We sell 125 A busbar trunking for workshops and plants, but our customers must buy the plug-in tap-off boxes elsewhere. We want our own: a five-pole box that feeds one outgoing cable through a breaker fitted by the installer.

1. Volume 4,000 a year. Works cost up to 130 euros without breaker, tooling spread over five years.
2. 125 A continuous at 40 °C ambient, 690 V insulation, 10 kA prospective fault current, IP54 in place, IEC 61439-6.
3. Outlet: bars L1, L2, L3, N, PE, 3 mm thick at 26 mm pitch, near edges level 25 mm behind the seating face. On the PE side, pockets 40, 46 and 59 mm from the middle, 52 mm deep, admit keys. A key reaching 48 mm into the 46 mm pocket opens the shutter.
4. Trunking casing: 160 mm wide, but 144 mm over the first 24 mm behind the seating face. The far faces of its edges, 45.3 mm behind the seating face, may be gripped. No drilling.
5. Goes on and off live trunking, but never under load. Earth makes at least 5 mm before the rest. No 12 mm finger reaches live metal, while plugging or with the box open.
6. Opening the box cuts off the breaker and cable, and must be safe under resistive load at 400 V. Neutral breaks last.
7. Takes devices to DIN 43880 on 35 mm rail, up to eight 18 mm modules, worked without opening the box.
8. Cable of five 35 mm² cores through an M50 x 1.5 gland at one end. The box may hang under the trunking with 100 N of cable on that end.
9. At most 500 mm long, 230 mm wide and 125 mm off the seating face, gland apart. At most 7 kg without breaker.
10. Closes by hand with no more than 150 N.
11. We have punching, laser cutting, folding, welding, powder coating, machining and assembly. Regular suppliers mould, cast, press, forge, extrude, turn, make springs and plate.

**Design reasoning**

**What the brief loads and forbids**

The worst mechanical case is the box hanging under the trunking. With a breaker it weighs about 62 N, acting near 205 mm from its front edge, and the cable pulls 100 N at 404 mm. If the front edge bears on the trunking and two catches hold 105 mm behind it, each catch carries (62 x 205 + 100 x 404) / 105 / 2, about 250 N.

The electrical rule matters more: the plug contacts must never make or break load. Releasing the box therefore has to depend on the load being off, whatever the installer intends.

**Where to put the disconnector**

A bought four-pole switch ahead of the breaker is the obvious answer. At roughly 100 mm long it would stretch a 439 mm box to about 540, past the 500 limit, and it would still need an interlock. I put the switch in the lid instead. Each live contact set is a plug jaw at one end and a switch clip at the other. Four U-shaped copper blades on the lid bridge these clips to a second row, which feeds the breaker and the neutral terminal. Opening the lid withdraws all four blades, with two breaks per pole.

The blades are 3 mm copper with a 14 mm bridge: 42 mm², or 3.0 A/mm² at 125 A. The neutral blade stands 4 mm higher, so it makes first and breaks last. The blades move only as fast as the hand, so safe breaking stays open; if the test fails, the lid needs a quick-break spring.

**Holding on, and refusing to let go**

Latches outside the case would stand some 15 mm out on each side, making the 205 mm lid width 235 against 230, and would need their own interlock. I use two hooks on 6 mm rods that pass through the back of the case. The bent end of each rod is a handle inside, so the lid must be open before a hook can turn.

A wing on each side of the blade carrier does the rest. With the lid shut it stands 1.5 mm beside the handle, and the hook cannot turn. With a hook open, the handle lies across the wing and holds the lid about 24 mm off. The blades then stop about 9 mm short of the live clips at the closest.

The hooks sit 105 mm back, near the middle of the sealed pad. At 60 mm they would carry 440 N each. At 250 N acting 13 mm off the axis, the rod sees 3,250 Nmm, about 195 MPa at its upper cross hole. S355 carries that. The hook is 42CrMo4, with about 125 MPa in the claw.

**Meeting live bars in the right order**

Two steel prongs, 162 mm apart and 60 mm proud, straddle the 160 mm casing before any contact touches. Fins on the earth side open the shutter and bar a reversed box. A sprung clear shield at the front touches the casing 19.8 mm before the box seats. Earth touches at 17.6 mm and the other poles at 10.5, so the end gap is closed first and earth leads by about 7 mm.

Each live bar enters between four copper fingers, 14 x 1.2 mm: 67 mm² and 1.9 A/mm². Copper alone loses grip when hot, so a stainless spring backs every finger. The switch clips press with about 19 N a finger. Sixteen fingers at a friction of 0.2 give 61 N to pull the blades out.

**Steel box, moulded insulation**

A moulded or die-cast shell 404 x 198 mm would need the largest tool of all, spread over only 20,000 boxes. The cost aim decides for sheet: punched, folded and corner-welded, with galvanised steel for the case and powder-coated steel for the lid. Mass decides the gauge. At 1.2 mm the two shells weigh about 2.6 kg; at 2 mm they would add 1.7 kg and take the box from 5.6 to 7.3 kg.

The insulation needs slots, chambers and fins that only moulding gives. Base, switch housing, blade carrier and neutral holder are glass-filled flame-retardant polyamide. The visible covers are PC-ABS, and the shield and flap clear polycarbonate. The contacts, at 16,000 or more a year of most kinds, justify press tools. The small brackets are laser cut and folded.

**Room for 35 mm² cores**

The rail lies across the box on the back of the case and is 144 mm long for eight modules. Neutral and earth terminals could go behind the breaker, but a 38 mm terminal with 100 mm of bending room would add about 56 mm and use up nearly the whole length limit. They flank the rail instead. That leaves about 82 mm from a 90 mm long breaker to the gland's locknut, and over 100 mm behind the terminals.

A flap over the window gives access to the breaker. Its seal is 5 mm of soft foam, because a 3 mm polycarbonate flap bows between hinge and latch.

**Bought parts**

Rail, end stops, rivets, clinch nuts and studs, screws, spring pins, O-rings, lugs, M50 plug and locknut are all standard. The O-ring under each hook seals its rod and holds its setting by friction.

**Order of assembly**

1. Press nuts and studs into the case; rivet on the brackets and guide plate.
2. Bolt in the earth contact.
3. Rivet the contact sets and drop them into the switch housing, leads already welded on.
4. Bring the housing up from inside and the base from outside, and screw them together through the steel.
5. Push the rods through from inside and pin on the hooks.
6. Fit terminals and rail, and connect the neutral and earth leads.
7. Fit plug, shield and cover.
8. Build the lid separately, hang it on two pins and connect its earth strap.

**Check against the brief**

- Cost: not costed; parts, labour and tooling must be added up against the 130 euros before release. Sheet shells without dedicated tools, one hook for both sides and identical leaves on both sides of each contact set serve it. The many moulds work against it.
- 125 A at 40 °C: to be tested. The live path has at least 35 mm² throughout, 3.6 A/mm² in the leads.
- 690 V: missed on creepage. The tightest is 10.3 mm, from the line spacers' front ears to the case, and their play of about 0.6 mm leaves 9.7, where 10 is needed. The ears must be 1 mm shorter; the insulation is then to be tested.
- 10 kA, IP54 and the other proofs of IEC 61439-6: to be tested.
- Outlet and casing: met in pitch, 26 mm, in grip, 45.3 mm, and nothing is drilled. The shutter fin reaches 49.8 mm of the pocket's 52, but passes the 48 that opens the shutter only 1.8 mm before the box seats, after the jaws have arrived. Shutter travel and key fit must be checked on an outlet.
- Earth first: met, about 7 mm, with the box square to the trunking. A sideways tilt of just over 1° uses up the 2 mm to spare, as L1 lies 104 mm from earth; the tilt that prongs and fins allow must be worked out, cut if larger, and tested.
- Plugging only without load: met by the interlock, which keeps the blades about 9 mm off while a hook is open.
- Going on and off overhead: missed, since only the installer carries the box while its hooks are open.
- Finger safety: to be tested. Blade slots are about 4 mm wide at the throat.
- Opening cuts off breaker and cable: met. Opening under resistive load at 400 V: to be tested, since there is no quick-break spring. Above 400 V the lid only isolates.
- Neutral last: met, by 4 mm.
- Eight modules, worked through the flap: met, 144 mm, but a full row leaves no room for the end stops, so its hold sideways must still be settled.
- Cable and gland: met, with a 50.4 mm hole for M50 and 10 mm terminal bores for 35 mm². 100 N on the end: met for the steel, 195 MPa in the rod against 355; the moulded pillars that bear the rods are to be tested under standing load.
- Size: met, 439 long (limit 500), 207 wide over the hinge pins (230), 110 off the seating face (125). Mass: met, 5.6 kg (7).
- Closing force: to be tested, estimated at 110 N.

Three points remain open. The hooks do not catch by themselves, so the installer supports the box until they are turned. Overhead, a slip would drop it on whoever stands below, so before release the box still needs a catch that engages by itself and carries it with the hooks open, until a hand frees it. The model does not have this catch yet. On the front prongs it would let the far end swing down. It has to grip the casing's edges on both sides, well behind the front edge but clearly short of the weight at about 205 mm, so that the weight presses the front edge on the trunking, as it does with the hooks. Further back, the front end could drop while the lid is barely open. A lid that hangs open shifts the weight to the rear and adds to the catch's load. Still to be worked out are its spring, which adds to the push of plugging, and a release that one person can work while carrying the box. Under full cable load, claw and pad rim together give an estimated 0.8 mm, slightly more than the 0.7 mm that the claw's ramps draw in, so the claw must grip closer to the case, with deeper ramps to match, or claw and rim be stiffened, and the outlet seal must be tested loaded. The flap gives about 0.9 mm at its front corners, which the foam, squeezed by 1.9 mm, has to follow in the IP54 test.

design.py (build123d, millimetres) builds the pieces and their assembly, and ends with product, the parts list, where each made piece names the folder of its shop programs. Its other words: bodies: what moves as one, the first standing still; joins: how the copies of a body hold; joints: a tree, each at 0 in the pose drawn; after: joints that move first; holds_by: the pair that keeps a setting, or hand, or load; stops: copies that meet at the end of a range; springs: their two ends; order: each copy with the way it comes from, and how far; show: about six seconds of the product at work; stands: false if it is held, hung or bolted down; mounted: what a wall, door or bench holds; along: threaded on before the wire is fixed; part_of: the larger machine; limbs: a latch, tab or flap that bends as part of its piece; yearly: how many are made in a year; spec: the ratings, loads, sizes and flows of such a product; tools: tool points with their payload; harnesses: wires and cables with their ends, holds and runs, cut to length. Part 1 of 2:

FILE: design.py
"""Plug-in tap-off box for busbar trunking, 125 A, lying on its lid with the contacts up."""
from math import acos, atan2, degrees, hypot, radians, tan

from build123d import *

# y runs from the case's front wall toward the hinge. Heights (_Z) count from the lid's face, reaches (_H) from the case's back.

# Case and lid
FACE = 6  # the switch cap stands this far off the lid
SHEET, PLATE, RELIEF, SEAM = 1.2, 2.5, 3, 0.2  # gauges; relief and gap at the welded corners
EDGE_BREAK = 0.3  # the rims and corners of case and lid are brushed
CASE_W, DEPTH = 198, 99.5
CASE_L, LID_FOAM = 404, 6  # length; the lid gasket, which the rim squeezes by 32%
RIM_Z = SHEET + 0.68 * LID_FOAM
LID_W, LID_FRONT, SKIRT = 205, -3.5, 20
SKIRT_HOLES = [(-91.5, 6, 6), (0, 13, 4), (91.5, 6, 6)]  # x, z, diameter
PIVOT_Y, PIVOT_Z, PIVOT_D, EAR_R, EAR_X = CASE_L + 13, 13, 4, 4.5, 100.8  # hinge
LID_REAR, PIVOT_HOLE, HINGE_W = PIVOT_Y + 5 + SHEET, PIVOT_D + 0.2, 190
GROOVE_Z, GROOVE_W, GROOVE_D, PIN_L, PIN_HEAD = LID_W / 2 - EAR_X + PLATE + 0.3, 0.65, 3.2, 7, (7, 1.2)  # hinge pin
EAR_GAP = (LID_W - HINGE_W) / 2 - SHEET
BOLT_Y, BOLT_LIFT, BRACKET_Z = 15, 8, 11  # captive lid bolt and its bracket
RIVET_HOLE, M4_HOLE, M5_HOLE, M6_HOLE, CLINCH_M5, CLINCH_M6 = 4.1, 4.5, 5.5, 6.6, 6.4, 8.7
GUIDE_RIVETS, BRACKET_RIVETS = [(-92, 92), (0, 42), (92, 92)], [(-30, 26), (30, 26)]
HINGE_RIVETS = [(x, 28) for x in (-87, -40, 40, 87)]
ENTRY_Z, GLAND, GLAND_NUT = 62, 50, 60  # M50 cable entry to IEC 62444 for five cores of 35 mm2; flats of its locknut
KNOCKOUT_X, KNOCKOUT_Y, KNOCKOUT_DS, KNOCKOUT_RISE = 62, 365, (25.4, 32.4), 0.7  # M25 in the end, M32 in the sides
STRAP_CASE, STRAP_LID = (345, 33), (-30, 360)  # studs of the lid's earth strap

# Guide plate, cover plate and shield
GUIDE_W, PRONG_GAP, PRONG_Z, GUIDE_Z, LIP_Z, LIP_W, LIP_Y = 194, 162, 159.5, 94, 30, 168, -16
COVER_W, COVER_Z0, COVER_Z1, COVER_Y, COVER_WALL, COVER_FLOOR = 174, 48, 93, -10, 2.2, 2
BOSS_X, BOSS_Z, BOSS_D, LOW_BOSS_Z, SPOT = 45, 86, 8.6, 57.5, 0.8
COVER_SCREWS = [(-BOSS_X, BOSS_Z), (0, LOW_BOSS_Z), (BOSS_X, BOSS_Z)]
SHIELD_W, SHIELD_Z, SHOULDER_Z, KEY_X = 159, 123.5, 119, 30
SHIELD_Y, SHIELD_T, STROKE = -4, 2, 20.5
FORK_W, FORK_GAP = 34, 13  # the shield's fork runs on the low boss, with play to lie on a tilted trunking
SPRING_X, SPRING_Y, SPRING_D, SPRING_WIRE, SEAT_Z = 36, -5.15, 5, 0.5, 91
SPRING_Z = COVER_Z0 + COVER_FLOOR

# Contacts: L1, L2, L3, N and earth, for trunking bars 3 thick
PITCH = 26
POLES, EARTH_X = [i * PITCH for i in (-2, -1, 0, 1)], 2 * PITCH
LINE_Y, LOAD_Y, EARTH_Y = 90, 140, 80  # places along the box
LEAF_T, SPRING_T = 1.2, 0.6
JAW_W, JAW_Y, CLIP_W = 14, 12, 18  # widths of the fingers, and the jaws' place either side of the leaf's middle
BAR_T, BLADE_T, ROOT, ROOT_H, CONTACT_HOLE, CONTACT_RIVET_Y = 4, 3, 14, -7.2, 3.2, 4.7  # riveted roots
# Middle lines of the fingers beyond their roots: off the bar's middle, along the finger
JAW, JAW_BACKING = [(1.1, 45), (3.2, 48.7)], [(5.2, 30), (1.75, 43.5), (3.3, 46.5)]
EARTH_JAW, EARTH_BACKING = [(1.9, 35), (0.6, 51), (4.5, 58.5)], [(4.7, 28), (2.05, 42), (3.6, 45.3)]
CLIP, CLIP_BACKING = [(2.1, -45), (4.3, -48.7)], [(5.2, -30), (2.8, -43.5), (4.4, -46.5)]
LEAD_H, LEAD_SLOT, TOE_H = -22, 11.5, -40  # the leads are welded on the load bars and leave above their toes
LUG_T, TAG_T, EARTH_LUG, TAG = 2.5, 1, (5.3, 12, 8.5, 27), (5.3, 10, 6.7, 16)  # palms; hole, palm, barrel, reach
BLADE_Z0, BLADE_Z1, BLADE_TIP, BEVEL = 9.5, 55, 1.2, 20  # bevelled tips spread the clips and take the arc
NEUTRAL_LEAD = 4  # the neutral's blade stands higher: it makes first and breaks last
BLADE_PLACES = [Pos(x, (LINE_Y + LOAD_Y) / 2, NEUTRAL_LEAD if x == POLES[-1] else 0) for x in POLES]
EARTH_STUDS = [(64.5, 125), (64.5, 147)]

# Contact base and switch housing
DRAFT, WALL, PILOT, PILOT_L = 0.6, 2.5, 3, 11.2  # mouldings, and their holes for 3.5 screws
ROUND, THIN_ROUND, SHUT_OFF = 1.2, 1, 3  # inside corners, half of a full or a thin wall; lean where a mould's halves shut on each other
RIB_W, RIB_H, RIB_DROP, APRON_T, JAW_SLOT, GUARD_H = 138.5, 4.2, 2.3, 2, 12, 22
PIN_X, PIN_H, FIN_X, FIN_H, KEY_FIN_X, KEY_FIN_H, FIN_Y = 39.6, 43, 45.6, 54, 61, 53, 62
PAD_W, PAD_L, PAD_Y, PAD_T = 148, 152, 110, 3  # sealed part of the base; its flat rim lies on the outlet's gasket
BASE_SCREWS = [(x, y) for x in (-39, 39) for y in (47, 173)]
TUB_X, TUB_W, TUB_Y, TUB_L, TUB_H, FLANGE_Y = -PITCH / 2, 4 * PITCH + 2, 111, 110, -67.5, 41
FUNNEL, TONGUE_H, VENT_X, VENT_W, VENT_H = 2.3, -4, 8, 2, -25
CELLS, CELL_R = [(58, 67.7), (69.3, 110.7), (112.3, 124.7), (126.3, 164)], 2  # chambers of one pole and their corners

# Hooks and their interlock
HOOK_X, HOOK_D, HOOK_H, HOOK_REACH, GRIP_H, HEEL_H = 89.5, 9, 54, 16.5, 49.5, 23
HOOK_Y = 105  # amid the sealed pad and behind the jaws, so that a box set down rests on the hooks
ROD_D, ROD_H, ROD_BEND, ROD_HOLE, HANDLE_Z, HANDLE_L = 6, 50, 9, 6.2, 9, 32
PILLAR, PILLAR_X, PILLAR_H, CROSS_PIN, HOOK_PIN_H = (18, 21), HOOK_X - 2, -40, 2.5, 9
HOOK_BORE, HOOK_GAP, HOOK_PIN_L = ROD_D + 0.1, 0.6, 10
CORD, HOOK_SEAT = 3.5, (14.4, 2.8)  # the O-ring seals the rod and is the hook's friction spring
THRUST_T, STOP_PIN_L, STOP_PIN_Y = 1.6, 16, 10.5  # the stop pin stands out on the handle's side
STOP_PIN_H = PILLAR_H - THRUST_T - CROSS_PIN / 2

# On the lid
CAP_W, CAP_Y0 = 102, 26
CAP_Y1, CARRIER_Y0, CARRIER_Y1, CARRIER_Z, CAP_BOSS_Z = 185, 48, 178, 30, 6.8
CAP_Y, CAP_L = (CAP_Y0 + CAP_Y1) / 2, CAP_Y1 - CAP_Y0
CAP_SCREWS = [(x, y) for x in (-28, 28) for y in (62, 163)]
CAP_BOSS_D, SOCKET_PLAY, CARRIER_HOLE = 7.2, 1, 4.2  # the sockets' play takes up the two mouldings' shrinkage
OPENING_W, OPENING_L, FLAP_Y, FLAP_Z, FLAP_T, LATCH_W = 157, 82, 34, 3.3, 3, 20  # opening and flap
LATCH_Z, BARB, FLAP_FOAM = 17, 1.4, 5  # the deep, soft gasket follows the flap as it gives
FRAME_L, FRAME_Z, WINDOW_Z, WINDOW_L, MODULE = 124, 8.5, 24, 46, 18  # window for eight modules to DIN 43880
SEAL_W, SEAL_L, WELL_W, WELL_L, LATCH_Y = 8 * MODULE + 13, 61, 8 * MODULE + 3, 50, -OPENING_L / 2
FRAME_STUDS, WINDOW_LAND = [(x, y) for x in (-65, 65) for y in (-55, 55)], 0.8
FOAM, SQUEEZED = 2, 1.4  # gaskets

# Rail and terminals
RAIL_W, RAIL_TROUGH, RAIL_DEPTH, RAIL_T, RAIL_PITCH = 35, 27, 15, 1.5, 25  # deep top hat to IEC 60715
RAIL_Y, RAIL_Z, RAIL_L, RAIL_STUD_X = 270, DEPTH - SHEET - RAIL_DEPTH, 8 * MODULE, 2.5 * RAIL_PITCH
BREAKER_POLE = 1.5 * MODULE
BREAKER_X, BREAKER_L, BREAKER_PORT, END_STOP = -MODULE / 4, 90, 16, 8  # the installer's breaker
TERMINAL, BORE_D, CLAMP_X, BORE_Z = (38, 16, 22), 10, 11.5, 8.5  # for 35 mm2 flexible or 50 stranded
TERMINAL_X = 85  # neutral and earth flank the rail, which leaves the whole end free for the cable
PEDESTAL, HOLDER_L, HOLDER_H, HOLDER_EAR, PEG_Y, PEG_D = 13, TERMINAL[0] + 6.6, 42, 28, 16.5, 4.5
TIE_XS, TIE_Y, TIE_H = (15, -40), 205, 4.5  # mounts for the earth lead

UP, DOWN = (Align.CENTER, Align.CENTER, Align.MIN), (Align.CENTER, Align.CENTER, Align.MAX)
CUT = Mode.SUBTRACT


def level(z):
    return Plane.XY.offset(z)


def across(y):
    """Upright plane at y, with x and z as its axes; its normal points to the front."""
    return Plane.XZ.offset(-y)


def pair(x, y=0):
    return Locations((-x, y), (x, y))


def mirrored(half):
    return half + [(-x, z) for x, z in reversed(half)]


def edges_at(part, at, axis=Axis.Z):
    """The edges whose middles lie at one place along the axis."""
    return part.edges().filter_by_position(axis, at - 0.01, at + 0.01)


def roots(part, at, axis=Axis.Z):
    """Those of them that are inside corners."""
    return edges_at(part, at, axis).filter_by(lambda edge: edge.is_interior)


def bent(points, t, radius):
    """Section of a bent strip from its middle line and inside radius."""
    with BuildSketch() as section:
        with BuildLine():
            FilletPolyline(*points, radius=radius + t / 2)
        trace(line_width=t)
    return section.sketch


def tray(width, front, rear, height):
    """Folded tray, open to +z; its side walls lap the end walls."""
    # Corners that meet are welded shut, reliefs too, and the case's are touched up with zinc paint; both are left out
    length, t = rear - front, SHEET
    with BuildPart() as part:
        for plane, span, run in ((Plane.XZ, width, length), (Plane.YZ, length, width)):
            with BuildSketch(plane):
                wall = (span - t) / 2
                add(bent([(-wall, height), (-wall, t / 2), (wall, t / 2), (wall, height)], t, t))
            extrude(amount=run / 2 - RELIEF, both=True)
        with Locations((0, 0, RELIEF)):
            with GridLocations(width - t, 0, 2, 1):
                Box(t, length, height - RELIEF, align=UP)
            with GridLocations(0, length - t, 1, 2):
                Box(width - 2 * (t + SEAM), t, height - RELIEF, align=UP)
    return part.part.moved(Pos(0, (front + rear) / 2))


def handled_edges(part, rim):
    """The cut edges of a tray that a hand meets: its rim and its four upright corners."""
    upright = part.edges().filter_by(Axis.Z).group_by(Axis.X)
    return edges_at(part, rim) + upright[0] + upright[-1]


def make_case(finished=True):
    with BuildPart() as case:
        add(tray(CASE_W, 0, CASE_L, DEPTH - RIM_Z).rotate(Axis.Y, 180).moved(Pos(0, 0, DEPTH)))
        if finished:
            chamfer(handled_edges(case, RIM_Z), EDGE_BREAK)
        with BuildSketch(across(0)):
            with Locations(*GUIDE_RIVETS, *BRACKET_RIVETS):
                Circle(RIVET_HOLE / 2)
            with Locations(*COVER_SCREWS):
                Circle(CLINCH_M5 / 2)
        with BuildSketch(across(CASE_L - SHEET)):
            with Locations(*HINGE_RIVETS):
                Circle(RIVET_HOLE / 2)
            with Locations((0, ENTRY_Z)):
                Circle(GLAND / 2 + 0.2)
        with BuildSketch(Plane.YZ.offset(SHEET - CASE_W / 2)), Locations(STRAP_CASE):
            Circle(2.5)
        with BuildSketch(level(DEPTH)):
            with Locations((TUB_X, TUB_Y)):
                Rectangle(TUB_W + 0.5, TUB_L + 0.5)
            with Locations((EARTH_X, EARTH_Y)):
                Rectangle(JAW_SLOT + 2, CLIP_W + 8)
            for d, places in ((RIVET_HOLE, BASE_SCREWS), (5, [*EARTH_STUDS, (-TERMINAL_X, RAIL_Y)]),
                              (4, [(TERMINAL_X, RAIL_Y + s * HOLDER_EAR) for s in (-1, 1)])):
                with Locations(*places):
                    Circle(d / 2)
            with pair(HOOK_X, HOOK_Y):
                Circle(ROD_HOLE / 2)
            with pair(RAIL_STUD_X, RAIL_Y):
                Circle(2.5)
        extrude(amount=-SHEET, mode=CUT)
        for s in (-1, 1):  # knockouts, and half-sheared pegs that keep the earth terminal from turning
            end = Plane((s * KNOCKOUT_X, CASE_L, ENTRY_Z), z_dir=(0, -1, 0))
            side = Plane((s * CASE_W / 2, KNOCKOUT_Y, ENTRY_Z), z_dir=(-s, 0, 0))
            back = Plane(((TERMINAL[1] + PEG_D) / 2 + 0.3 - TERMINAL_X, RAIL_Y + s * PEG_Y, DEPTH), z_dir=(0, 0, -1))
            for wall, d in zip((end, side, back), (*KNOCKOUT_DS, PEG_D)):
                with Locations(wall):
                    Cylinder(d / 2, SHEET + KNOCKOUT_RISE, align=UP)
                    Cylinder(d / 2, KNOCKOUT_RISE, align=UP, mode=CUT)
    return case.part


def make_lid(finished=True):
    with BuildPart() as lid:
        add(tray(LID_W, LID_FRONT, LID_REAR, SKIRT))
        with Locations((0, LID_REAR, RELIEF)), pair(HINGE_W / 2 + EAR_GAP / 2):  # the rear skirt swings between the hinge's ears
            Box(EAR_GAP, 2 * SHEET, SKIRT, align=UP, mode=CUT)
        with BuildSketch():
            with Locations((0, RAIL_Y)):
                Rectangle(OPENING_W, OPENING_L)
                with Locations(*FRAME_STUDS):
                    Circle(2)
            for d, places in ((7.5, CAP_SCREWS), (M6_HOLE, [(0, BOLT_Y)]), (5, [STRAP_LID])):
                with Locations(*places):
                    Circle(d / 2)
        extrude(amount=SHEET, mode=CUT)
        if finished:
            chamfer(handled_edges(lid, SKIRT), EDGE_BREAK)
            with Locations(across(LID_FRONT)):
                for x, z, d in SKIRT_HOLES:
                    with Locations((x, z)):
                        Hole(d / 2, SHEET)
            with Locations(Plane.YZ), Locations((PIVOT_Y, PIVOT_Z)):
                Hole(PIVOT_HOLE / 2)
    return lid.part


def make_guide_plate():
    bend_z, mid = LIP_Z + 2 * PLATE, LIP_Z + PLATE / 2
    with BuildPart() as guide:
        with BuildSketch(Plane.XZ) as web:
            Polygon(*mirrored([(LIP_W / 2, bend_z), (GUIDE_W / 2, bend_z + 10), (GUIDE_W / 2, PRONG_Z), (PRONG_GAP / 2, PRONG_Z),
                               (PRONG_GAP / 2, GUIDE_Z)]), align=None)
            fillet(web.vertices().group_by(Axis.Y)[-1], 5.5)
            fillet(web.vertices().filter_by_position(Axis.Y, GUIDE_Z - 1, GUIDE_Z + 1), 2)
            for d, places in ((RIVET_HOLE, GUIDE_RIVETS), (M5_HOLE, COVER_SCREWS)):
                with Locations(*places):
                    Circle(d / 2, mode=CUT)
        extrude(amount=PLATE)
        with BuildSketch(Plane.YZ):
            add(bent([(-PLATE / 2, bend_z + 1), (-PLATE / 2, mid), (LIP_Y, mid)], PLATE, PLATE))
        extrude(amount=LIP_W / 2, both=True)
        fillet(guide.edges().filter_by(Axis.Z).group_by(Axis.Y)[0], 10)
    return guide.part


def make_lid_bracket():
    with BuildPart() as bracket:
        with BuildSketch(Plane.YZ):
            add(bent([(PLATE / 2, 34), (PLATE / 2, BRACKET_Z + PLATE / 2), (BOLT_Y + 10, BRACKET_Z + PLATE / 2)], PLATE, PLATE))
        extrude(amount=38, both=True)
        fillet(bracket.edges().filter_by(lambda e: abs(e.length - PLATE) < 1e-4), 4)
        with Locations(Plane.XZ), Locations(*BRACKET_RIVETS):
            Hole(RIVET_HOLE / 2)
        with Locations((0, BOLT_Y - SHEET)):
            Hole(CLINCH_M6 / 2)
    return bracket.part


def make_hinge_bracket():
    reach, x = PIVOT_Y - CASE_L, EAR_X - PLATE / 2
    with BuildPart() as bracket:
        with BuildSketch(level(PIVOT_Z)):
            add(bent([(-x, reach), (-x, PLATE / 2), (x, PLATE / 2), (x, reach)], PLATE, PLATE))
        extrude(amount=EAR_R, both=True)
        with Locations(Plane.YZ), Locations((reach, PIVOT_Z, -x), (reach, PIVOT_Z, x)):
            Cylinder(EAR_R, PLATE)
            Hole(PIVOT_HOLE / 2, PLATE)
        with BuildSketch(Plane.XZ) as web:  # dips under the cable gland
            Polygon(*mirrored([(HINGE_W / 2, PIVOT_Z), (HINGE_W / 2, 35), (28, 35), (15, 26)]), align=None)
            fillet(web.vertices().filter_by_position(Axis.Y, PIVOT_Z + 1, DEPTH), 4)
            with Locations(*HINGE_RIVETS):
                Circle(RIVET_HOLE / 2, mode=CUT)
        extrude(amount=-PLATE)
    return bracket.part


def make_hinge_pin():
    with BuildPart() as pin:
        Cylinder(PIN_HEAD[0] / 2, PIN_HEAD[1], align=UP)
        Cylinder(PIVOT_D / 2, PIN_L, align=DOWN)
        fillet(pin.edges().filter_by(GeomType.CIRCLE).group_by(Axis.Z)[-1], 0.4)
        with BuildSketch(level(-GROOVE_Z)):
            Circle(PIVOT_D)
            Circle(GROOVE_D / 2, mode=CUT)
        extrude(amount=-GROOVE_W, mode=CUT)
    return pin.part


def make_cover_plate():
    inside, height = COVER_Y + COVER_WALL, COVER_Z1 - COVER_Z0
    with BuildPart() as cover:
        with BuildSketch(across(inside)) as outline:
            Polygon(*mirrored([(COVER_W / 2, COVER_Z0), (COVER_W / 2, COVER_Z1)]), align=None)
            fillet(outline.vertices().group_by(Axis.Y)[0], 2.5)
            fillet(outline.vertices().group_by(Axis.Y)[-1], 1)
        extrude(amount=COVER_WALL)
        fillet(cover.edges().group_by(Axis.Y)[0], 0.5)
        with BuildSketch(across(inside)):  # walls, open at the top for the shield
            add(outline.sketch_local)
            with Locations((0, SPRING_Z + height / 2)):
                Rectangle(COVER_W - 2 * COVER_WALL, height, mode=CUT)
                Rectangle(FORK_W + 6, 2 * height, mode=CUT)  # gap in the floor for the shield's fork
        extrude(amount=inside + PLATE, taper=DRAFT)
        for at, d in zip(COVER_SCREWS, (BOSS_D, 10, BOSS_D)):  # bosses that carry the screws and guide the shield
            with Locations(across(inside)), Locations(at):
                Cone(d / 2 - 0.08, d / 2, -PLATE - inside, align=DOWN)
        fillet(roots(cover, inside, Axis.Y), THIN_ROUND)
        with BuildSketch(across(inside)), pair(KEY_X, COVER_Z1 - 5):  # keys in the shield's narrow slots
            Rectangle(2.4, 8)
        extrude(amount=inside - SHIELD_Y, taper=DRAFT)
        with BuildSketch(across(inside)):  # ribs that guide the springs and bear on the shield
            with pair(SPRING_X, SPRING_Z + 22), pair(SPRING_D / 2 + 0.5):
                Rectangle(1.2, 36)
            with pair(70, SPRING_Z + 22):
                Rectangle(1.2, 36)
        extrude(amount=inside - SHIELD_Y + SHIELD_T + 0.2)
        with BuildSketch(across(COVER_Y)), pair(34.3, SPRING_Z + 0.7):
            Rectangle(19.6, 1.4)
        extrude(amount=-COVER_WALL - THIN_ROUND, mode=CUT)
        with Locations(across(COVER_Y)), Locations(*COVER_SCREWS):
            CounterBoreHole(M5_HOLE / 2, 5.6, SPOT, COVER_WALL)
        with Locations(across(inside)), Locations(*COVER_SCREWS):
            Cone(M5_HOLE / 2 + 0.08, M5_HOLE / 2, -PLATE - inside, align=DOWN, mode=CUT)
    return cover.part


def make_shield():
    foot, half, tine = SPRING_Z + STROKE + 0.7, SHIELD_W / 2, LOW_BOSS_Z - 3
    with BuildPart() as shield:
        with BuildSketch(across(SHIELD_Y)) as outline:
            Polygon(*mirrored([(FORK_GAP / 2, foot + 13), (FORK_GAP / 2, tine), (FORK_W / 2 - 3, tine), (FORK_W / 2, foot), (half, foot),
                               (half, SHOULDER_Z), (69.5, SHOULDER_Z), (67, SHIELD_Z), (10, SHIELD_Z), (6, SHIELD_Z - 2.4)]), align=None)
            fillet(outline.vertices(), 1.2)
            with pair(BOSS_X, BOSS_Z + STROKE / 2):
                SlotOverall(STROKE + BOSS_D, BOSS_D + 0.4, rotation=90, mode=CUT)
            with pair(KEY_X, COVER_Z1 + STROKE / 2 - 4.5):
                RectangleRounded(3, STROKE + 10, 0.6, mode=CUT)
            with pair(SPRING_X, SEAT_Z):  # spring seats with their pegs
                Rectangle(SPRING_D + 0.6, 30, align=(Align.CENTER, Align.MAX), mode=CUT)
                Rectangle(3, 5, align=(Align.CENTER, Align.MAX))
        extrude(amount=SHIELD_T)
        with BuildSketch(across(SHIELD_Y)):  # ribs that slide on the guide plate
            for x in (3.75 + 7.5 * i for i in range(10)):
                if abs(x - BOSS_X) > BOSS_D / 2:
                    low = SEAT_Z + 1 if abs(x - SPRING_X) < 3 else foot + (14 if x < 5 else 1)
                    with pair(x, (low + 97.5) / 2):
                        Rectangle(1.2, 97.5 - low)
        extrude(amount=SHIELD_Y + PLATE + 0.2)
        with BuildSketch(across(SHIELD_Y - SHIELD_T)), Locations(*[(x, 112.5) for x in (-76, -35, 0, 35, 76)]):  # ejector marks
            Circle(2.1)
        extrude(amount=-0.2, mode=CUT)
    return shield.part


def make_shield_spring():
    return ring(SPRING_D - 2 * SPRING_WIRE, SPRING_D, SEAT_Z - SPRING_Z)


def fingers(shapes, t, radius, root_x, rivet_y):
    """Leaf or spring: a flat root with two rivet holes, and fingers given as (middle line, width, y)."""
    x = root_x + t / 2
    with BuildPart() as leaf:
        with Locations((x, 0)):
            Box(t, 2 * max(y + width / 2 for _, width, y in shapes), ROOT)
        for line, width, y in shapes:
            with BuildSketch(across(y)):
                add(bent([(x, 0), (x, (ROOT / 2 + 2) * (1 if line[0][1] > 0 else -1)), *line], t, radius))
            extrude(amount=width / 2, both=True)
        fillet(leaf.edges().filter_by(lambda e: abs(e.length - t) < 1e-4), 1)
        with Locations(Plane.YZ), pair(rivet_y):
            Hole(CONTACT_HOLE / 2)
    return leaf.part


def make_line_leaf():
    return fingers([(JAW, JAW_W, -JAW_Y), (JAW, JAW_W, JAW_Y), (CLIP, CLIP_W, 0)], LEAF_T, 2, BAR_T / 2, JAW_Y)


def make_line_spring():
    return fingers([(JAW_BACKING, JAW_W, -JAW_Y), (JAW_BACKING, JAW_W, JAW_Y), (CLIP_BACKING, CLIP_W, 0)],
                   SPRING_T, 2.4, BAR_T / 2 + LEAF_T, JAW_Y)


def make_load_leaf():
    return fingers([(CLIP, CLIP_W, 0)], LEAF_T, 2, BAR_T / 2, CONTACT_RIVET_Y)


def make_load_spring():
    return fingers([(CLIP_BACKING, CLIP_W, 0)], SPRING_T, 2.4, BAR_T / 2 + LEAF_T, CONTACT_RIVET_Y)


def make_earth_leaf():
    return fingers([(EARTH_JAW, CLIP_W, 0)], LEAF_T, 9, BLADE_T / 2, CONTACT_RIVET_Y)


def make_earth_spring():
    return fingers([(EARTH_BACKING, CLIP_W, 0)], SPRING_T, 2.4, BLADE_T / 2 + LEAF_T, CONTACT_RIVET_Y)


def flat_bar(outline, t, holes=()):
    with BuildPart() as bar:
        with BuildSketch(Plane.YZ) as blank:
            Polygon(*outline, align=None)
            fillet(blank.vertices(), 1.4)
            for y, z, d in holes:
                with Locations((y, z)):
                    Circle(d / 2, mode=CUT)
        extrude(amount=t / 2, both=True)
    return bar.part


def make_line_spacer():
    ear = CELLS[1][1] - LINE_Y - 0.7
    return flat_bar(mirrored([(ear, -ROOT / 2), (ear, 0), (ear + 4, 0), (ear + 4, ROOT / 2)]), BAR_T,
                    [(y, 0, CONTACT_HOLE) for y in (-JAW_Y, JAW_Y)])


def make_load_bar():
    ear, back, top, toe = CELLS[3][0] - LOAD_Y + 0.7, CELLS[3][1] - LOAD_Y - 1, ROOT / 2, TOE_H - ROOT_H
    return flat_bar([(ear - 4, top), (ear - 4, 0), (ear, 0), (ear, -top), (10, -top), (10, toe + 12), (15, toe + 6), (15, toe - 4), (back, toe - 4),
                     (back, toe), (back + 4, toe), (back + 4, toe + 9), (back, toe + 9), (back, -5), (13, top)], BAR_T,
                    [(y, 0, CONTACT_HOLE) for y in (-CONTACT_RIVET_Y, CONTACT_RIVET_Y)])


def make_blade(bevelled=True):
    outer, inner = (LOAD_Y - LINE_Y + CLIP_W) / 2, (LOAD_Y - LINE_Y - CLIP_W) / 2
    with BuildPart() as blade:
        add(flat_bar(mirrored([(outer, BLADE_Z0), (outer, BLADE_Z1), (inner, BLADE_Z1), (inner, BLADE_Z0 + ROOT)]), BLADE_T))
        if bevelled:
            for s in (-1, 1):
                split(bisect_by=Plane((s * BLADE_TIP / 2, 0, BLADE_Z1), z_dir=Vector(-s, 0).rotate(Axis.Y, -s * BEVEL)))
    return blade.part


def make_earth_bar():
    t, foot, low = BLADE_T, -ROOT_H - SHEET - BLADE_T / 2, -15
    studs = [(x - EARTH_X, y - EARTH_Y) for x, y in EARTH_STUDS]
    y0, y1 = studs[0][1] - 10, studs[1][1] + 10
    with BuildPart() as bar:
        with BuildSketch(Plane.YZ):
            Polygon((-10, low), (y0, low), (y0, -4), (10, -4), (10, ROOT / 2), (-10, ROOT / 2), align=None)
            with pair(CONTACT_RIVET_Y):
                Circle(CONTACT_HOLE / 2, mode=CUT)
        extrude(amount=t / 2, both=True)
        with BuildSketch(across(y1)):
            add(bent([(0, low), (0, foot), (studs[0][0] + 9, foot)], t, t))
        extrude(amount=y1 - y0)
        fillet(bar.edges().filter_by(lambda e: abs(e.length - t) < 1e-4), 1.5)
        with Locations(*studs):
            Hole(M5_HOLE / 2)
    return bar.part


def make_contact_base():
    half = RIB_W / 2
    with BuildPart() as base:
        with BuildSketch(), Locations((0, PAD_Y)):
            RectangleRounded(PAD_W, PAD_L, 5)
        extrude(amount=PAD_T, taper=1)
        Box(RIB_W, PAD_Y, APRON_T, align=(Align.CENTER, Align.MIN, Align.MIN))
        with BuildSketch(Plane.XZ):  # front rib, which laps the case's edge and stops on the trunking
            Polygon(*mirrored([(half, -RIB_DROP), (half, 1.2), (half - 2, RIB_H), (10.5, RIB_H), (7.4, APRON_T)]), align=None)
        extrude(amount=1.8)
        draft(base.faces().filter_by(Axis.Y).group_by(Axis.Y)[0], level(-RIB_DROP), 1)
        with Locations((0, -1.3)):  # ledge along the rib
            Box(RIB_W, 1, RIB_H, align=(Align.CENTER, Align.MAX, Align.MIN), rotation=(-1, 0, 0), mode=CUT)
        with BuildSketch(level(PAD_T)), Locations(*[(x, LINE_Y) for x in POLES]), pair(JAW_SLOT / 2 + 1.1):  # guards
            Rectangle(2.2, 44)
        extrude(amount=GUARD_H - PAD_T, taper=DRAFT)
        with BuildPart() as pin:  # coding pin
            with BuildSketch(level(PAD_T)), Locations((PIN_X, FIN_Y + 16)):
                SlotOverall(14, 4.8, rotation=90)
            extrude(amount=PIN_H - PAD_T - 2.2, taper=DRAFT)
            extrude(pin.faces().sort_by(Axis.Z)[-1], 2.2, taper=28)
        with BuildPart() as fin:  # fin that opens the outlet's shutter
            with BuildSketch(level(PAD_T)), Locations((FIN_X, FIN_Y - 2)):
                RectangleRounded(5.6, 12, 1.2)
            extrude(amount=FIN_H - PAD_T, taper=DRAFT)
            split(bisect_by=Plane((FIN_X + 1.7, FIN_Y, FIN_H), z_dir=(4, 0, -3)))
        with BuildSketch(level(PAD_T)), Locations((KEY_FIN_X, FIN_Y + 3)):  # coding fin with two ribs
            Rectangle(2.5, 24)
        extrude(amount=KEY_FIN_H - PAD_T, taper=DRAFT)
        with BuildPart() as rib:
            with BuildSketch(level(PAD_T)), Locations(*[(KEY_FIN_X - 2.2, FIN_Y + y) for y in (-4, 4)]):
                Rectangle(4.6, 2.8)
            extrude(amount=KEY_FIN_H - PAD_T - 4.5, taper=DRAFT)
            fillet(rib.edges().group_by(Axis.Z)[-1].group_by(Axis.X)[0], 2.4)
        with BuildSketch(), Locations(*[(x, (CELLS[1][1] + CELLS[3][0]) / 2) for x in POLES]):  # barriers between line and load
            Rectangle(PITCH - 3.4, 2)
        extrude(amount=-10, taper=DRAFT)
        fillet(roots(base, 0).filter_by(Axis.X).filter_by_position(Axis.Y, -1, PAD_L), THIN_ROUND)
        with BuildSketch():  # tongues that lap the chambers' partitions and locate the base
            for y0, y1 in CELLS[1::2]:
                with Locations(*[(x, (y0 + y1) / 2) for x in POLES]):
                    RectangleRounded(PITCH - 2.6, y1 - y0 - 0.6, CELL_R - 0.3)
                    Rectangle(PITCH - 6, y1 - y0 - 4, mode=CUT)
                    Rectangle(JAW_SLOT + 3, y1 - y0, mode=CUT)
        extrude(amount=TONGUE_H, taper=DRAFT)
        with BuildSketch():
            with Locations(*[(x, LINE_Y) for x in POLES]):
                Rectangle(JAW_SLOT, 2 * JAW_Y + JAW_W + 2)
            with Locations((EARTH_X, EARTH_Y)):
                Rectangle(JAW_SLOT, CLIP_W + 2)
        extrude(amount=PAD_T, mode=CUT)
        fillet(roots(base, PAD_T).filter_by(lambda edge: edge.length > 2.4), THIN_ROUND)  # the guards stay flush with the slots
        with BuildSketch(), Locations((0, PAD_Y)):  # gasket groove
            RectangleRounded(PAD_W - 2.4, PAD_L - 2.4, 3.8)
            RectangleRounded(PAD_W - 13.6, PAD_L - 13.6, 1, mode=CUT)
        extrude(amount=SQUEEZED, mode=CUT)
        with Locations(level(PAD_T)), Locations(*BASE_SCREWS):
            CounterBoreHole(1.95, 3.6, PAD_T - 1.3)
    return base.part


def outlets():
    """Slots in the switch housing: for leads and load bars at the rear, for arc gas at the front, and for the earth bar in the strut."""
    with BuildPart() as slots:
        for places, width, length, depth in (([(x - BAR_T / 2, CELLS[3][1]) for x in POLES], LEAD_SLOT - 1, 9, LEAD_H - LEAD_SLOT / 2),
                                             ([(x, CELLS[3][1]) for x in POLES], BAR_T + 0.4, 10, TOE_H - 0.2),
                                             ([(x + VENT_X, (CELLS[0][0] + CELLS[1][0]) / 2) for x in POLES], VENT_W, 19, VENT_H),
                                             ([(EARTH_X, HOOK_Y)], JAW_SLOT - 1, 8, -25)):
            with BuildSketch(), Locations(*places):  # the widths hold at the slots' ends
                Rectangle(width - 2 * depth * tan(radians(SHUT_OFF)), length)
            extrude(amount=depth, taper=SHUT_OFF)
    return slots.part


def make_switch_housing():
    top, floor = -0.1, TUB_H + WALL
    throats = [(x, y - 1.5) for x in POLES for y in (LINE_Y, LOAD_Y)]
    with BuildPart() as housing:
        with BuildSketch(level(-SHEET)) as tub, Locations((TUB_X, TUB_Y)):
            RectangleRounded(TUB_W, TUB_L, CELL_R + 2)
        extrude(amount=TUB_H + SHEET, taper=DRAFT)
        fillet(edges_at(housing, TUB_H), 3)
        with BuildSketch(level(-SHEET)), pair(PILLAR_X, HOOK_Y):  # pillars that bear the hook rods
            RectangleRounded(*PILLAR, 2.5)
        extrude(amount=PILLAR_H + SHEET, taper=DRAFT)
        with BuildSketch(level(-SHEET)), Locations((0, HOOK_Y)):  # strut on which the pillars lean against each other
            Rectangle(2 * PILLAR_X, 3)
        extrude(amount=PILLAR_H + SHEET, taper=DRAFT)
        fillet(roots(housing, (PILLAR_H - SHEET) / 2), 1.5)  # where the strut meets tub and pillars
        extrude(tub.sketch, amount=SHEET + top)
        with BuildSketch(level(-SHEET)):  # flange under the case's back
            with Locations((TUB_X, FLANGE_Y + 60)):
                RectangleRounded(TUB_W + 8, 120, 2)
            with Locations(*BASE_SCREWS[1::2]), Locations((0, -4)):
                SlotOverall(19, 10, rotation=90)
        extrude(amount=-WALL)
        fillet(roots(housing, -SHEET - WALL), ROUND)
        with BuildSketch(level(-SHEET)), Locations(*BASE_SCREWS):
            Circle(4)
        extrude(amount=-13, taper=DRAFT)
        with BuildSketch(level(-SHEET)), pair(PILLAR_X, HOOK_Y):
            RectangleRounded(PILLAR[0] - 4.4, PILLAR[1] - 4.4, 1.5)
        extrude(amount=PILLAR_H + SHEET + 3, taper=DRAFT, mode=CUT)
        fillet(edges_at(housing, PILLAR_H + 3), THIN_ROUND)
        for s in (-1, 1):  # lugs that stop the rods' cross pins
            with BuildSketch(Plane((s * HOOK_X, HOOK_Y, PILLAR_H))):
                with Locations((s * (CROSS_PIN + 4.5) / 2, 8)):
                    Rectangle(4.5, 3.2)
                with Locations((-s * 8, -(CROSS_PIN + 4.5) / 2)):
                    Rectangle(3.2, 4.5)
            extrude(amount=-THRUST_T - CROSS_PIN, taper=DRAFT)
        with BuildSketch(level(top)):  # one lane of chambers a pole
            for y0, y1 in CELLS:
                with Locations(*[(x, (y0 + y1) / 2) for x in POLES]):
                    RectangleRounded(PITCH - 2, y1 - y0, CELL_R)
        extrude(amount=floor - top, taper=DRAFT, mode=CUT)
        with BuildSketch(level(floor)), Locations(*throats):  # narrow throats that quench the arcs
            Rectangle(8.4, CLIP_W + 9)
        extrude(amount=6.5, taper=DRAFT)
        fillet(edges_at(housing, floor), ROUND)
        with BuildSketch(level(floor + 6.5)), Locations(*throats):
            Rectangle(BLADE_T + 1.3, CLIP_W + 4.8)
        extrude(amount=-6.5 - WALL, taper=DRAFT, mode=CUT)
        with BuildSketch(level(TUB_H + FUNNEL)), Locations(*throats):  # funnels that lead the blades in
            Rectangle(BLADE_T + 1.2, CLIP_W + 4.7)
        extrude(amount=-FUNNEL, taper=-38, mode=CUT)
        with BuildSketch(level(top)), Locations(*[(x, (CELLS[0][1] + CELLS[3][0]) / 2) for x in POLES]):  # seats of the bars' ears
            Rectangle(BAR_T + 0.5, CELLS[3][0] - CELLS[0][1] + 3)
        extrude(amount=ROOT_H - 0.2 - top, taper=DRAFT, mode=CUT)
        add(outlets(), mode=CUT)
        with BuildSketch(level(-SHEET)), Locations(*BASE_SCREWS):
            Circle(PILOT / 2)
        extrude(amount=-PILOT_L, taper=DRAFT, mode=CUT)
        with pair(HOOK_X, HOOK_Y):
            Hole(ROD_HOLE / 2)
    return housing.part


def make_hook():
    r = HOOK_D / 2
    with BuildPart() as hook:
        with Locations((0, 0, HOOK_GAP)):
            Cylinder(r, HOOK_H - HOOK_GAP, align=UP)
            Cylinder(HOOK_SEAT[0] / 2 + 1, 3.6, align=UP)
        with BuildSketch(Plane.XZ), Locations((0, HOOK_PIN_H)):  # boss for the pin
            Circle(3.2)
        extrude(amount=HOOK_PIN_L / 2, both=True, taper=DRAFT)
        with BuildSketch(Plane.XZ):  # claw, with a lead-in under its tip
            Polygon((0, GRIP_H), (HOOK_REACH - 0.8, GRIP_H), (HOOK_REACH, GRIP_H + 0.5), (HOOK_REACH, GRIP_H + 2.1),
                    (HOOK_REACH - 0.5, GRIP_H + 2.6), (7.5, GRIP_H + 2.6), (6.3, HOOK_H), (0, HOOK_H), align=None)
        extrude(amount=r + 1, both=True, taper=DRAFT)
        with BuildSketch(Plane.YZ.offset(r + 0.5)):  # ramps that draw the box on as the claw swings in
            Polygon((2.5, GRIP_H - 0.1), (r + 1.5, GRIP_H - 0.1), (r + 1.5, GRIP_H + 0.8), align=None)
            mirror(about=Plane.YZ)
        extrude(amount=HOOK_REACH, mode=CUT)
        with BuildSketch(Plane.XZ):  # heel
            Polygon((0, HEEL_H - 7.5), (HOOK_REACH, HEEL_H - 2.5), (HOOK_REACH, HEEL_H + 2.5), (0, HEEL_H + 7.5), align=None)
        extrude(amount=1.6, both=True)
        Cylinder(HOOK_BORE / 2, HOOK_H - WALL, align=UP, mode=CUT)
        Cylinder(HOOK_SEAT[0] / 2, HOOK_SEAT[1], align=UP, mode=CUT)
        with Locations(Plane.XZ), Locations((0, HOOK_PIN_H)):
            Hole(CROSS_PIN / 2)
    return hook.part


def make_hook_rod():
    low = HANDLE_Z - DEPTH
    with BuildPart() as rod:
        with BuildLine(Plane.YZ):
            FilletPolyline((0, ROD_H), (0, low), (HANDLE_L, low), radius=ROD_BEND)
        with BuildSketch(level(ROD_H)):
            Circle(ROD_D / 2)
        sweep()
        chamfer(rod.faces().filter_by(GeomType.PLANE).edges(), 0.5)
        with Locations(Plane.XZ), Locations((0, HOOK_PIN_H), (0, STOP_PIN_H)):
            Hole(CROSS_PIN / 2, ROD_D)
    return rod.part


def carrier_plan():
    """Outline of the blade carrier: its wings bar the hooks' handles."""
    wing, y0, y1 = HOOK_X - ROD_D / 2 - 1.5, HOOK_Y - 12, HOOK_Y + HANDLE_L
    with BuildSketch() as plan:
        Polygon(*mirrored([(62, CARRIER_Y0), (62, y0), (wing, y0), (wing, y1), (62, y1), (62, CARRIER_Y1)]), align=None)
        fillet(plan.vertices(), 5)
    return plan.sketch


def make_blade_carrier(with_blades=True):
    inside = CARRIER_Z - WALL
    with BuildPart() as carrier:
        with BuildSketch(level(SHEET)):
            add(carrier_plan())
        extrude(amount=CARRIER_Z - SHEET, taper=DRAFT)
        fillet(edges_at(carrier, CARRIER_Z), ROUND + WALL)
        with BuildSketch(level(SHEET)):
            add(carrier_plan())
            offset(amount=-WALL)
        extrude(amount=inside - SHEET, taper=DRAFT, mode=CUT)
        for x, y, z in (at.position for at in BLADE_PLACES):  # sheaths
            with BuildSketch(level(inside)), Locations((x, y)):
                Rectangle(BLADE_T + 4.4, LOAD_Y - LINE_Y + CLIP_W + 4.4)
            extrude(amount=z + BLADE_Z0 - 2 - inside, taper=DRAFT)
        with BuildSketch(level(inside)), Locations(*CAP_SCREWS):  # screw wells, whose sockets sit on the cap's bosses
            Circle(6.7)
        extrude(amount=CAP_BOSS_Z - 2 - inside, taper=DRAFT)
        fillet(edges_at(carrier, inside), ROUND)
        with BuildSketch(level(CAP_BOSS_Z)):  # a round socket and a slotted one locate; the other two are clear
            with Locations(CAP_SCREWS[0]):
                Circle(CAP_BOSS_D / 2)
            with Locations(CAP_SCREWS[1]):
                SlotOverall(CAP_BOSS_D + SOCKET_PLAY, CAP_BOSS_D, rotation=90)
            with Locations(*CAP_SCREWS[2:]):
                Circle((CAP_BOSS_D + SOCKET_PLAY) / 2)
        extrude(amount=-2, mode=CUT)
        with BuildSketch(level(CARRIER_Z)), Locations(*CAP_SCREWS):
            Circle(4.5)
        extrude(amount=CAP_BOSS_Z + WALL - CARRIER_Z, taper=DRAFT, mode=CUT)
        with Locations(*CAP_SCREWS):
            Hole(CARRIER_HOLE / 2)
        with BuildSketch(level(SHEET)):  # arm with a sleeve, through which the lid bolt clamps
            Polygon(*mirrored([(7, BOLT_Y), (7, CARRIER_Y0 + 1)]), align=None)
        extrude(amount=WALL)
        with Locations((0, BOLT_Y, SHEET)):
            Cone(8.3, 8.2, BRACKET_Z - SHEET, align=UP)
            Cone(5.55, 5.65, BRACKET_Z - SHEET, align=UP, mode=CUT)
        if with_blades:
            with Locations(*BLADE_PLACES):
                add(make_blade(), mode=CUT)
    return carrier.part


def make_switch_cap():
    floor = 2.2 - FACE
    with BuildPart() as cap:
        with BuildSketch(), Locations((0, CAP_Y)):
            RectangleRounded(CAP_W + 0.6, CAP_L, 3)
        extrude(amount=-FACE, taper=4)
        with BuildSketch(), Locations((0, CAP_Y)):
            RectangleRounded(CAP_W - 3.6, CAP_L - 4.2, 1)
        extrude(amount=floor, taper=4, mode=CUT)
        with BuildSketch(level(floor)), Locations((0, CAP_Y)):  # sealing rib
            RectangleRounded(CAP_W - 9.5, CAP_L - 9.5, 3)
            offset(amount=-1.5, mode=CUT)
        extrude(amount=-SQUEEZED - floor)
        with BuildSketch(level(floor)), Locations(*CAP_SCREWS):
            Circle(CAP_BOSS_D / 2)
        extrude(amount=CAP_BOSS_Z - floor, taper=DRAFT)
        with BuildSketch(level(CAP_BOSS_Z)), Locations(*CAP_SCREWS):
            Circle(PILOT / 2)
        extrude(amount=-PILOT_L, taper=DRAFT, mode=CUT)
    return cap.part


def make_window_frame():
    back = FRAME_Z + WALL
    with BuildPart() as frame:
        with BuildSketch(level(FRAME_Z)):
            RectangleRounded(OPENING_W + 23, FRAME_L, 6)
        extrude(amount=WALL)
        with BuildSketch(level(FRAME_Z)):  # rim that presses the gasket on the lid
            RectangleRounded(OPENING_W + 17, OPENING_L + 12, 5)
        extrude(amount=SHEET + SQUEEZED - FRAME_Z, taper=1)
        with BuildSketch(level(SHEET + SQUEEZED)):
            RectangleRounded(OPENING_W + 13, OPENING_L + 8, 3)
        extrude(amount=FRAME_Z - SHEET - SQUEEZED, taper=1, mode=CUT)
        with BuildSketch(level(FRAME_Z)), Locations(*FRAME_STUDS):  # stud bosses
            Circle(4.2)
        extrude(amount=SHEET - FRAME_Z, taper=1)
        fillet(roots(frame, FRAME_Z), ROUND)
        with BuildSketch(level(FRAME_Z)), pair(OPENING_W / 2 + 1.8, FLAP_Y):  # trunnion seats
            Rectangle(3, 9)
        extrude(amount=SHEET - FRAME_Z, taper=1)
        with BuildSketch(level(SHEET)), pair(OPENING_W / 2 + 1.8, FLAP_Y):
            Rectangle(3.6, 4.4)
        extrude(amount=FLAP_Z + 2.1 - SHEET, taper=1, mode=CUT)
        for y, width, length, z in ((0, WELL_W, WELL_L, WINDOW_Z), (LATCH_Y + 2.8, LATCH_W + 4, 10.4, LATCH_Z + 1)):  # well, latch pocket
            with BuildSketch(level(back)), Locations((0, y)):
                RectangleRounded(width + 4, length + 4, 4)
            extrude(amount=z + 2 - back, taper=1)
            fillet(edges_at(frame, z + 2), 2.5)
            with BuildSketch(level(FRAME_Z)), Locations((0, y)):
                RectangleRounded(width, length, 2)
            extrude(amount=z - FRAME_Z, taper=1, mode=CUT)
            fillet(edges_at(frame, z), THIN_ROUND)
        fillet(roots(frame, back), ROUND)
        with BuildSketch(level(WINDOW_Z + WINDOW_LAND)):  # scores of the break-out blanks, half a module each; sharp, so that they part
            with GridLocations(MODULE / 2, 0, 17, 1):
                Rectangle(1, WINDOW_L)
            with GridLocations(0, WINDOW_L - 1, 1, 2):
                Rectangle(8 * MODULE, 1)
        extrude(amount=-WINDOW_LAND - THIN_ROUND, mode=CUT)
        with BuildSketch(level(WINDOW_Z + WINDOW_LAND)) as window, Locations((BREAKER_X, 0)):  # with a lead-in for the breaker's nose
            Rectangle(3 * BREAKER_POLE + 1, WINDOW_L)
        extrude(amount=2 - WINDOW_LAND, taper=-40, mode=CUT)
        extrude(window.sketch, amount=-WINDOW_LAND, mode=CUT)
        with Locations(*FRAME_STUDS):
            Hole(M4_HOLE / 2)
    return frame.part


def make_flap():
    half, y = OPENING_W / 2 - 0.5, LATCH_Y
    with BuildPart() as flap:
        with BuildSketch() as plan:
            Polygon(*mirrored([(LATCH_W / 2 + 1.5, y + 7), (LATCH_W / 2 + 1.5, y + 0.5), (half, y + 0.5), (half, FLAP_Y + 2)]), align=None)
            fillet(plan.vertices().filter_by_position(Axis.Y, y, 0), 1)
        extrude(amount=FLAP_T)
        chamfer(flap.edges().filter_by(Axis.X).group_by(Axis.Y)[-1].sort_by(Axis.Z)[0], 1.7)  # clears the gasket when open
        with BuildSketch(level(FLAP_T)):  # sealing rib
            RectangleRounded(SEAL_W - 3, SEAL_L - 3, 3)
            offset(amount=-1.5, mode=CUT)
        extrude(amount=FRAME_Z - 0.62 * FLAP_FOAM - FLAP_T)
        with BuildSketch(level(FLAP_T)), GridLocations(0, WELL_L - 3.2, 1, 2):  # ribs that keep the flap flat, clear of noses 70 deep
            Rectangle(WELL_W - 3, 1.7)
        extrude(amount=9.5, taper=1)
        with Locations(Plane.YZ), Locations(*[(FLAP_Y, FLAP_Z, s * half) for s in (-1, 1)]):  # trunnions
            Cylinder(2, 8)
        with Locations((0, FLAP_Y, FLAP_T)), pair(half - 2):
            Box(4, 4, FLAP_Z - FLAP_T, align=UP)
        with BuildPart():  # U-shaped latch: the barb snaps under the lid's edge and locks itself there
            with BuildSketch(Plane.YZ):
                Polygon((y + 5.6, 0), (y + 5.2, LATCH_Z - 1.4), (y + 2.9, LATCH_Z - 1.4), (y + 1.9, -4), (y + 0.5, -4), (y + 0.4, SHEET),
                        (y - BARB, SHEET + 0.35), (y - BARB, FLAP_T), (y + 0.7, 7), (y + 1.5, LATCH_Z), (y + 6.6, LATCH_Z), (y + 7, FLAP_T),
                        (y + 7, 0), align=None)
            extrude(amount=LATCH_W, both=True)
            with BuildSketch(level(FLAP_T)), Locations((0, y)):
                Rectangle(LATCH_W, 30)
            extrude(amount=LATCH_Z, both=True, taper=1, mode=Mode.INTERSECT)
    return flap.part


def make_terminal():
    with BuildPart() as terminal:
        Box(*TERMINAL, align=UP)
        Hole(M5_HOLE / 2)
        with Locations(Plane.YZ), Locations((0, BORE_Z)):
            Hole(BORE_D / 2)
        with Locations(level(TERMINAL[2])), pair(CLAMP_X):
            Hole(4, TERMINAL[2] - BORE_Z)
    return terminal.part


def make_neutral_holder():
    length, width, _ = TERMINAL
    floor = PEDESTAL - THIN_ROUND
    with BuildPart() as holder:
        with BuildSketch():
            RectangleRounded(HOLDER_L, width + 5.4, 3)
        extrude(amount=HOLDER_H, taper=DRAFT)
        with BuildSketch():
            RectangleRounded(2 * HOLDER_EAR + 11, 11, 3)
        extrude(amount=WALL)
        fillet(roots(holder, WALL), ROUND)
        with BuildSketch():
            RectangleRounded(length + 2, width + 0.8, 1.5)
        extrude(amount=floor - 2, taper=DRAFT, mode=CUT)
        with BuildSketch(level(floor - 2)):
            Circle(4.6)
        extrude(amount=2 - floor, taper=DRAFT)
        fillet(edges_at(holder, floor - 2), ROUND)
        with BuildSketch(level(floor)):  # pocket, whose walls shroud the terminal
            RectangleRounded(length + 1.6, width + 0.4, ROUND)
        extrude(amount=HOLDER_H - floor, taper=-DRAFT, mode=CUT)
        fillet(edges_at(holder, floor), THIN_ROUND)
        with BuildSketch(level(floor)):  # seat, which keeps the terminal's edges above the rounded corners
            RectangleRounded(length - 3, width - 4, 1)
        extrude(amount=THIN_ROUND)
        with BuildSketch(level(PEDESTAL + 2)):  # slots for the conductors
            Rectangle(HOLDER_L, LEAD_SLOT)
        extrude(amount=HOLDER_H, taper=-DRAFT, mode=CUT)
        with Locations((0, 0, PEDESTAL)):
            Cone(1.9, 2.05, PEDESTAL - 2.2, align=DOWN, mode=CUT)
        with pair(HOLDER_EAR):
            Hole(M4_HOLE / 2)
    return holder.part


def gasket(width, length, band, t=FOAM):
    with BuildPart() as part:
        with BuildSketch():
            RectangleRounded(width, length, 3)
            RectangleRounded(width - 2 * band, length - 2 * band, 1.5, mode=CUT)
        extrude(amount=t)
    return part.part


def make_lid_gasket():
    """It fills the lid out to its front and side skirts, which place it under the rim."""
    return gasket(LID_W - 2 * SHEET - 0.4, CASE_L - 2 * (LID_FRONT + SHEET) - 0.4, 7, LID_FOAM)


def make_base_gasket():
    return gasket(PAD_W - 3.5, PAD_L - 3.5, 4.5)


def make_cap_gasket():
    return gasket(CAP_W - 6, CAP_L - 6, 5)


def make_frame_gasket():
    return gasket(OPENING_W + 20, OPENING_L + 15, 5)


def make_flap_gasket():
    return gasket(SEAL_W, SEAL_L, 5, FLAP_FOAM)


# Bought parts


def ring(bore, outside, height):
    with BuildPart() as part:
        with BuildSketch():
            Circle(outside / 2)
            if bore:
                Circle(bore / 2, mode=CUT)
        extrude(amount=height)
    return part.part


def hexagon(flats, height, bore=0, shank=None):
    with BuildPart() as part:
        with BuildSketch():
            RegularPolygon(flats / 2, 6, major_radius=False)
        extrude(amount=height)
        with Locations((0, 0, height)):
            Cone(flats / 2 + 1.7 * height, flats / 2, height, align=DOWN, mode=Mode.INTERSECT)
        if bore:
            Hole(bore / 2)
        if shank:
            Cylinder(shank[0] / 2, shank[1], align=DOWN)
    return part.part


def pan_screw(d, length, head, height):
    with BuildPart() as screw:
        Cylinder(head / 2, height, align=UP)
        fillet(screw.edges().filter_by(GeomType.CIRCLE).sort_by(Axis.Z)[-1], 0.55 * height)
        Cylinder(d / 2, length, align=DOWN)
        with BuildPart(mode=CUT), Locations((0, 0, height)):
            with PolarLocations(0, 2, angular_range=180):
                Box(d, d / 4, height, align=DOWN)
            Cone(d / 6, d / 2, 0.7 * height, align=DOWN, mode=Mode.INTERSECT)
    return screw.part


def rivet(outline):
    with BuildPart() as part:
        with BuildSketch(Plane.XZ):
            Polygon(*outline, align=None)
        revolve()
    return part.part

def blind_rivet():
    grip = PLATE + SHEET
    return rivet([(0, -2), (1.1, -2), (1.1, 1.4), (2.1, 1.4), (2.3, 1), (3.2, 0.9), (4, 0.3), (4, 0), (2, 0), (2, -grip), (2.8, -grip),
                  (2.8, -grip - 2), (2, -grip - 4.5), (0, -grip - 4.5)])


def solid_rivet(grip):
    head = [(1.5, 0), (2.6, 0), (2.1, 1.1), (1.1, 1.65), (0, 1.8)]
    return rivet([(r, -grip - z) for r, z in reversed(head)] + head)


def clinch_nut(d, shank, body, height):
    with BuildPart() as nut:
        Cylinder(body / 2, height, align=UP)
        Cylinder(shank / 2, 0.9, align=DOWN)
        Hole(d / 2)
    return nut.part


def cable_lug(t, hole, palm, barrel, reach):
    """As crimped on its conductor."""
    with BuildPart() as lug:
        with BuildSketch():
            Circle(palm / 2)
            Polygon(*mirrored([(palm / 2, 0), (barrel / 3, 0.7 * reach)]), align=None)
            Circle(hole / 2, mode=CUT)
        extrude(amount=t)
        with Locations(across(reach)), Locations((0, barrel / 2)):
            Cylinder(barrel / 2, 0.5 * reach, align=UP)
    return lug.part


def e_clip():
    with BuildPart() as clip:
        add(ring(GROOVE_D, 7, 0.6))
        Box(4, 2.7, 2, align=(Align.MIN, Align.CENTER, Align.CENTER), mode=CUT)
    return clip.part


def set_screw():
    with BuildPart() as screw:
        Cylinder(4, 16, align=DOWN)
        with BuildSketch():
            RegularPolygon(2, 6, major_radius=False)
        extrude(amount=-4, mode=CUT)
    return screw.part


def rail():
    web, lip = (RAIL_TROUGH - RAIL_T) / 2, RAIL_T / 2
    with BuildPart() as part:
        with BuildSketch(Plane.YZ):
            add(bent([(-RAIL_W / 2, lip), (-web, lip), (-web, RAIL_DEPTH - lip), (web, RAIL_DEPTH - lip), (web, lip), (RAIL_W / 2, lip)], RAIL_T, 0.8))
        extrude(amount=RAIL_L / 2, both=True)
        with BuildSketch(), GridLocations(RAIL_PITCH, 0, 6, 1):
            SlotOverall(15, 5.3)
        extrude(amount=RAIL_DEPTH, mode=CUT)
    return part.part


def on_rail(width, outline):
    """A unit on a DIN foot, from half of its outline; z = 0 is the rail's face."""
    with BuildPart() as part:
        with BuildSketch(Plane.YZ):
            Polygon(*mirrored([(17.65, 0), (17.65, -RAIL_T - 0.1), (16.7, -RAIL_T - 0.1), (16.7, -2.5), (18.5, -5), *outline]), align=None)
        extrude(amount=width / 2, both=True)
    return part.part


def tie_mount():
    with BuildPart() as mount:
        Box(19, 19, 1.5, align=UP)
        Box(10, 6, TIE_H, align=UP)
        with Locations((0, 0, 1.5)):
            Box(5, 6, 1.6, align=UP, mode=CUT)
    return mount.part


def breaker():
    with BuildPart() as part:
        add(on_rail(3 * BREAKER_POLE, [(BREAKER_L / 2, -5), (BREAKER_L / 2, 44), (22.5, 44), (22.5, 62), (6, 62), (4, 72)]))
        with GridLocations(BREAKER_POLE, BREAKER_L, 3, 2), Locations((0, 0, BREAKER_PORT)):
            Box(14, 24, 14, mode=CUT)
        with Locations(level(44)), GridLocations(BREAKER_POLE, BREAKER_L - 16, 3, 2):
            Hole(4, 8)
    return part.part


# Places
LID, BACK = Pos(0, 0, FACE), Pos(0, 0, FACE + DEPTH)
WINDOW = LID * Pos(0, RAIL_Y)
FLIP, TO_FRONT, TO_REAR, TO_LEFT, TO_RIGHT = Rot(0, 180, 0), Rot(90, 0, 0), Rot(-90, 0, 0), Rot(0, -90, 0), Rot(0, 90, 0)
SIDES = [Rot(0, 0, 0), Rot(0, 0, 180)]
LINE_SETS, LOAD_SETS = ([BACK * Pos(x, y, ROOT_H) for x in POLES] for y in (LINE_Y, LOAD_Y))
EARTH_SET = BACK * Pos(EARTH_X, EARTH_Y, ROOT_H)
EARTH_SEATS = [BACK * Pos(x, y, -SHEET - BLADE_T) * FLIP for x, y in EARTH_STUDS]
HOOKS = [BACK * Pos(s * HOOK_X, HOOK_Y) for s in (-1, 1)]
PIVOTS = [LID * Pos(s * LID_W / 2, PIVOT_Y, PIVOT_Z) * turn for s, turn in ((-1, TO_LEFT), (1, TO_RIGHT))]
NEUTRAL, EARTH = (BACK * Pos(s * TERMINAL_X, RAIL_Y, -SHEET) * FLIP * Rot(0, 0, 90) for s in (1, -1))
RAIL_STUDS = [BACK * Pos(s * RAIL_STUD_X, RAIL_Y) * FLIP for s in (-1, 1)]
TIES = [BACK * Pos(x, TIE_Y, -SHEET) * FLIP for x in TIE_XS]
BREAKER = WINDOW * Pos(BREAKER_X, 0, RAIL_Z) * FLIP
TERMINALS = [NEUTRAL * Pos(0, 0, PEDESTAL), EARTH]
MOUTHS = [at * Pos(4 - TERMINAL[0] / 2, 0, BORE_Z) for at in TERMINALS]
STRAP_STUDS = [LID * Pos(-CASE_W / 2, *STRAP_CASE) * TO_RIGHT, LID * Pos(*STRAP_LID) * Rot(0, 0, -90)]
TAGS = [at * Pos(0, 0, SHEET) for at in STRAP_STUDS]
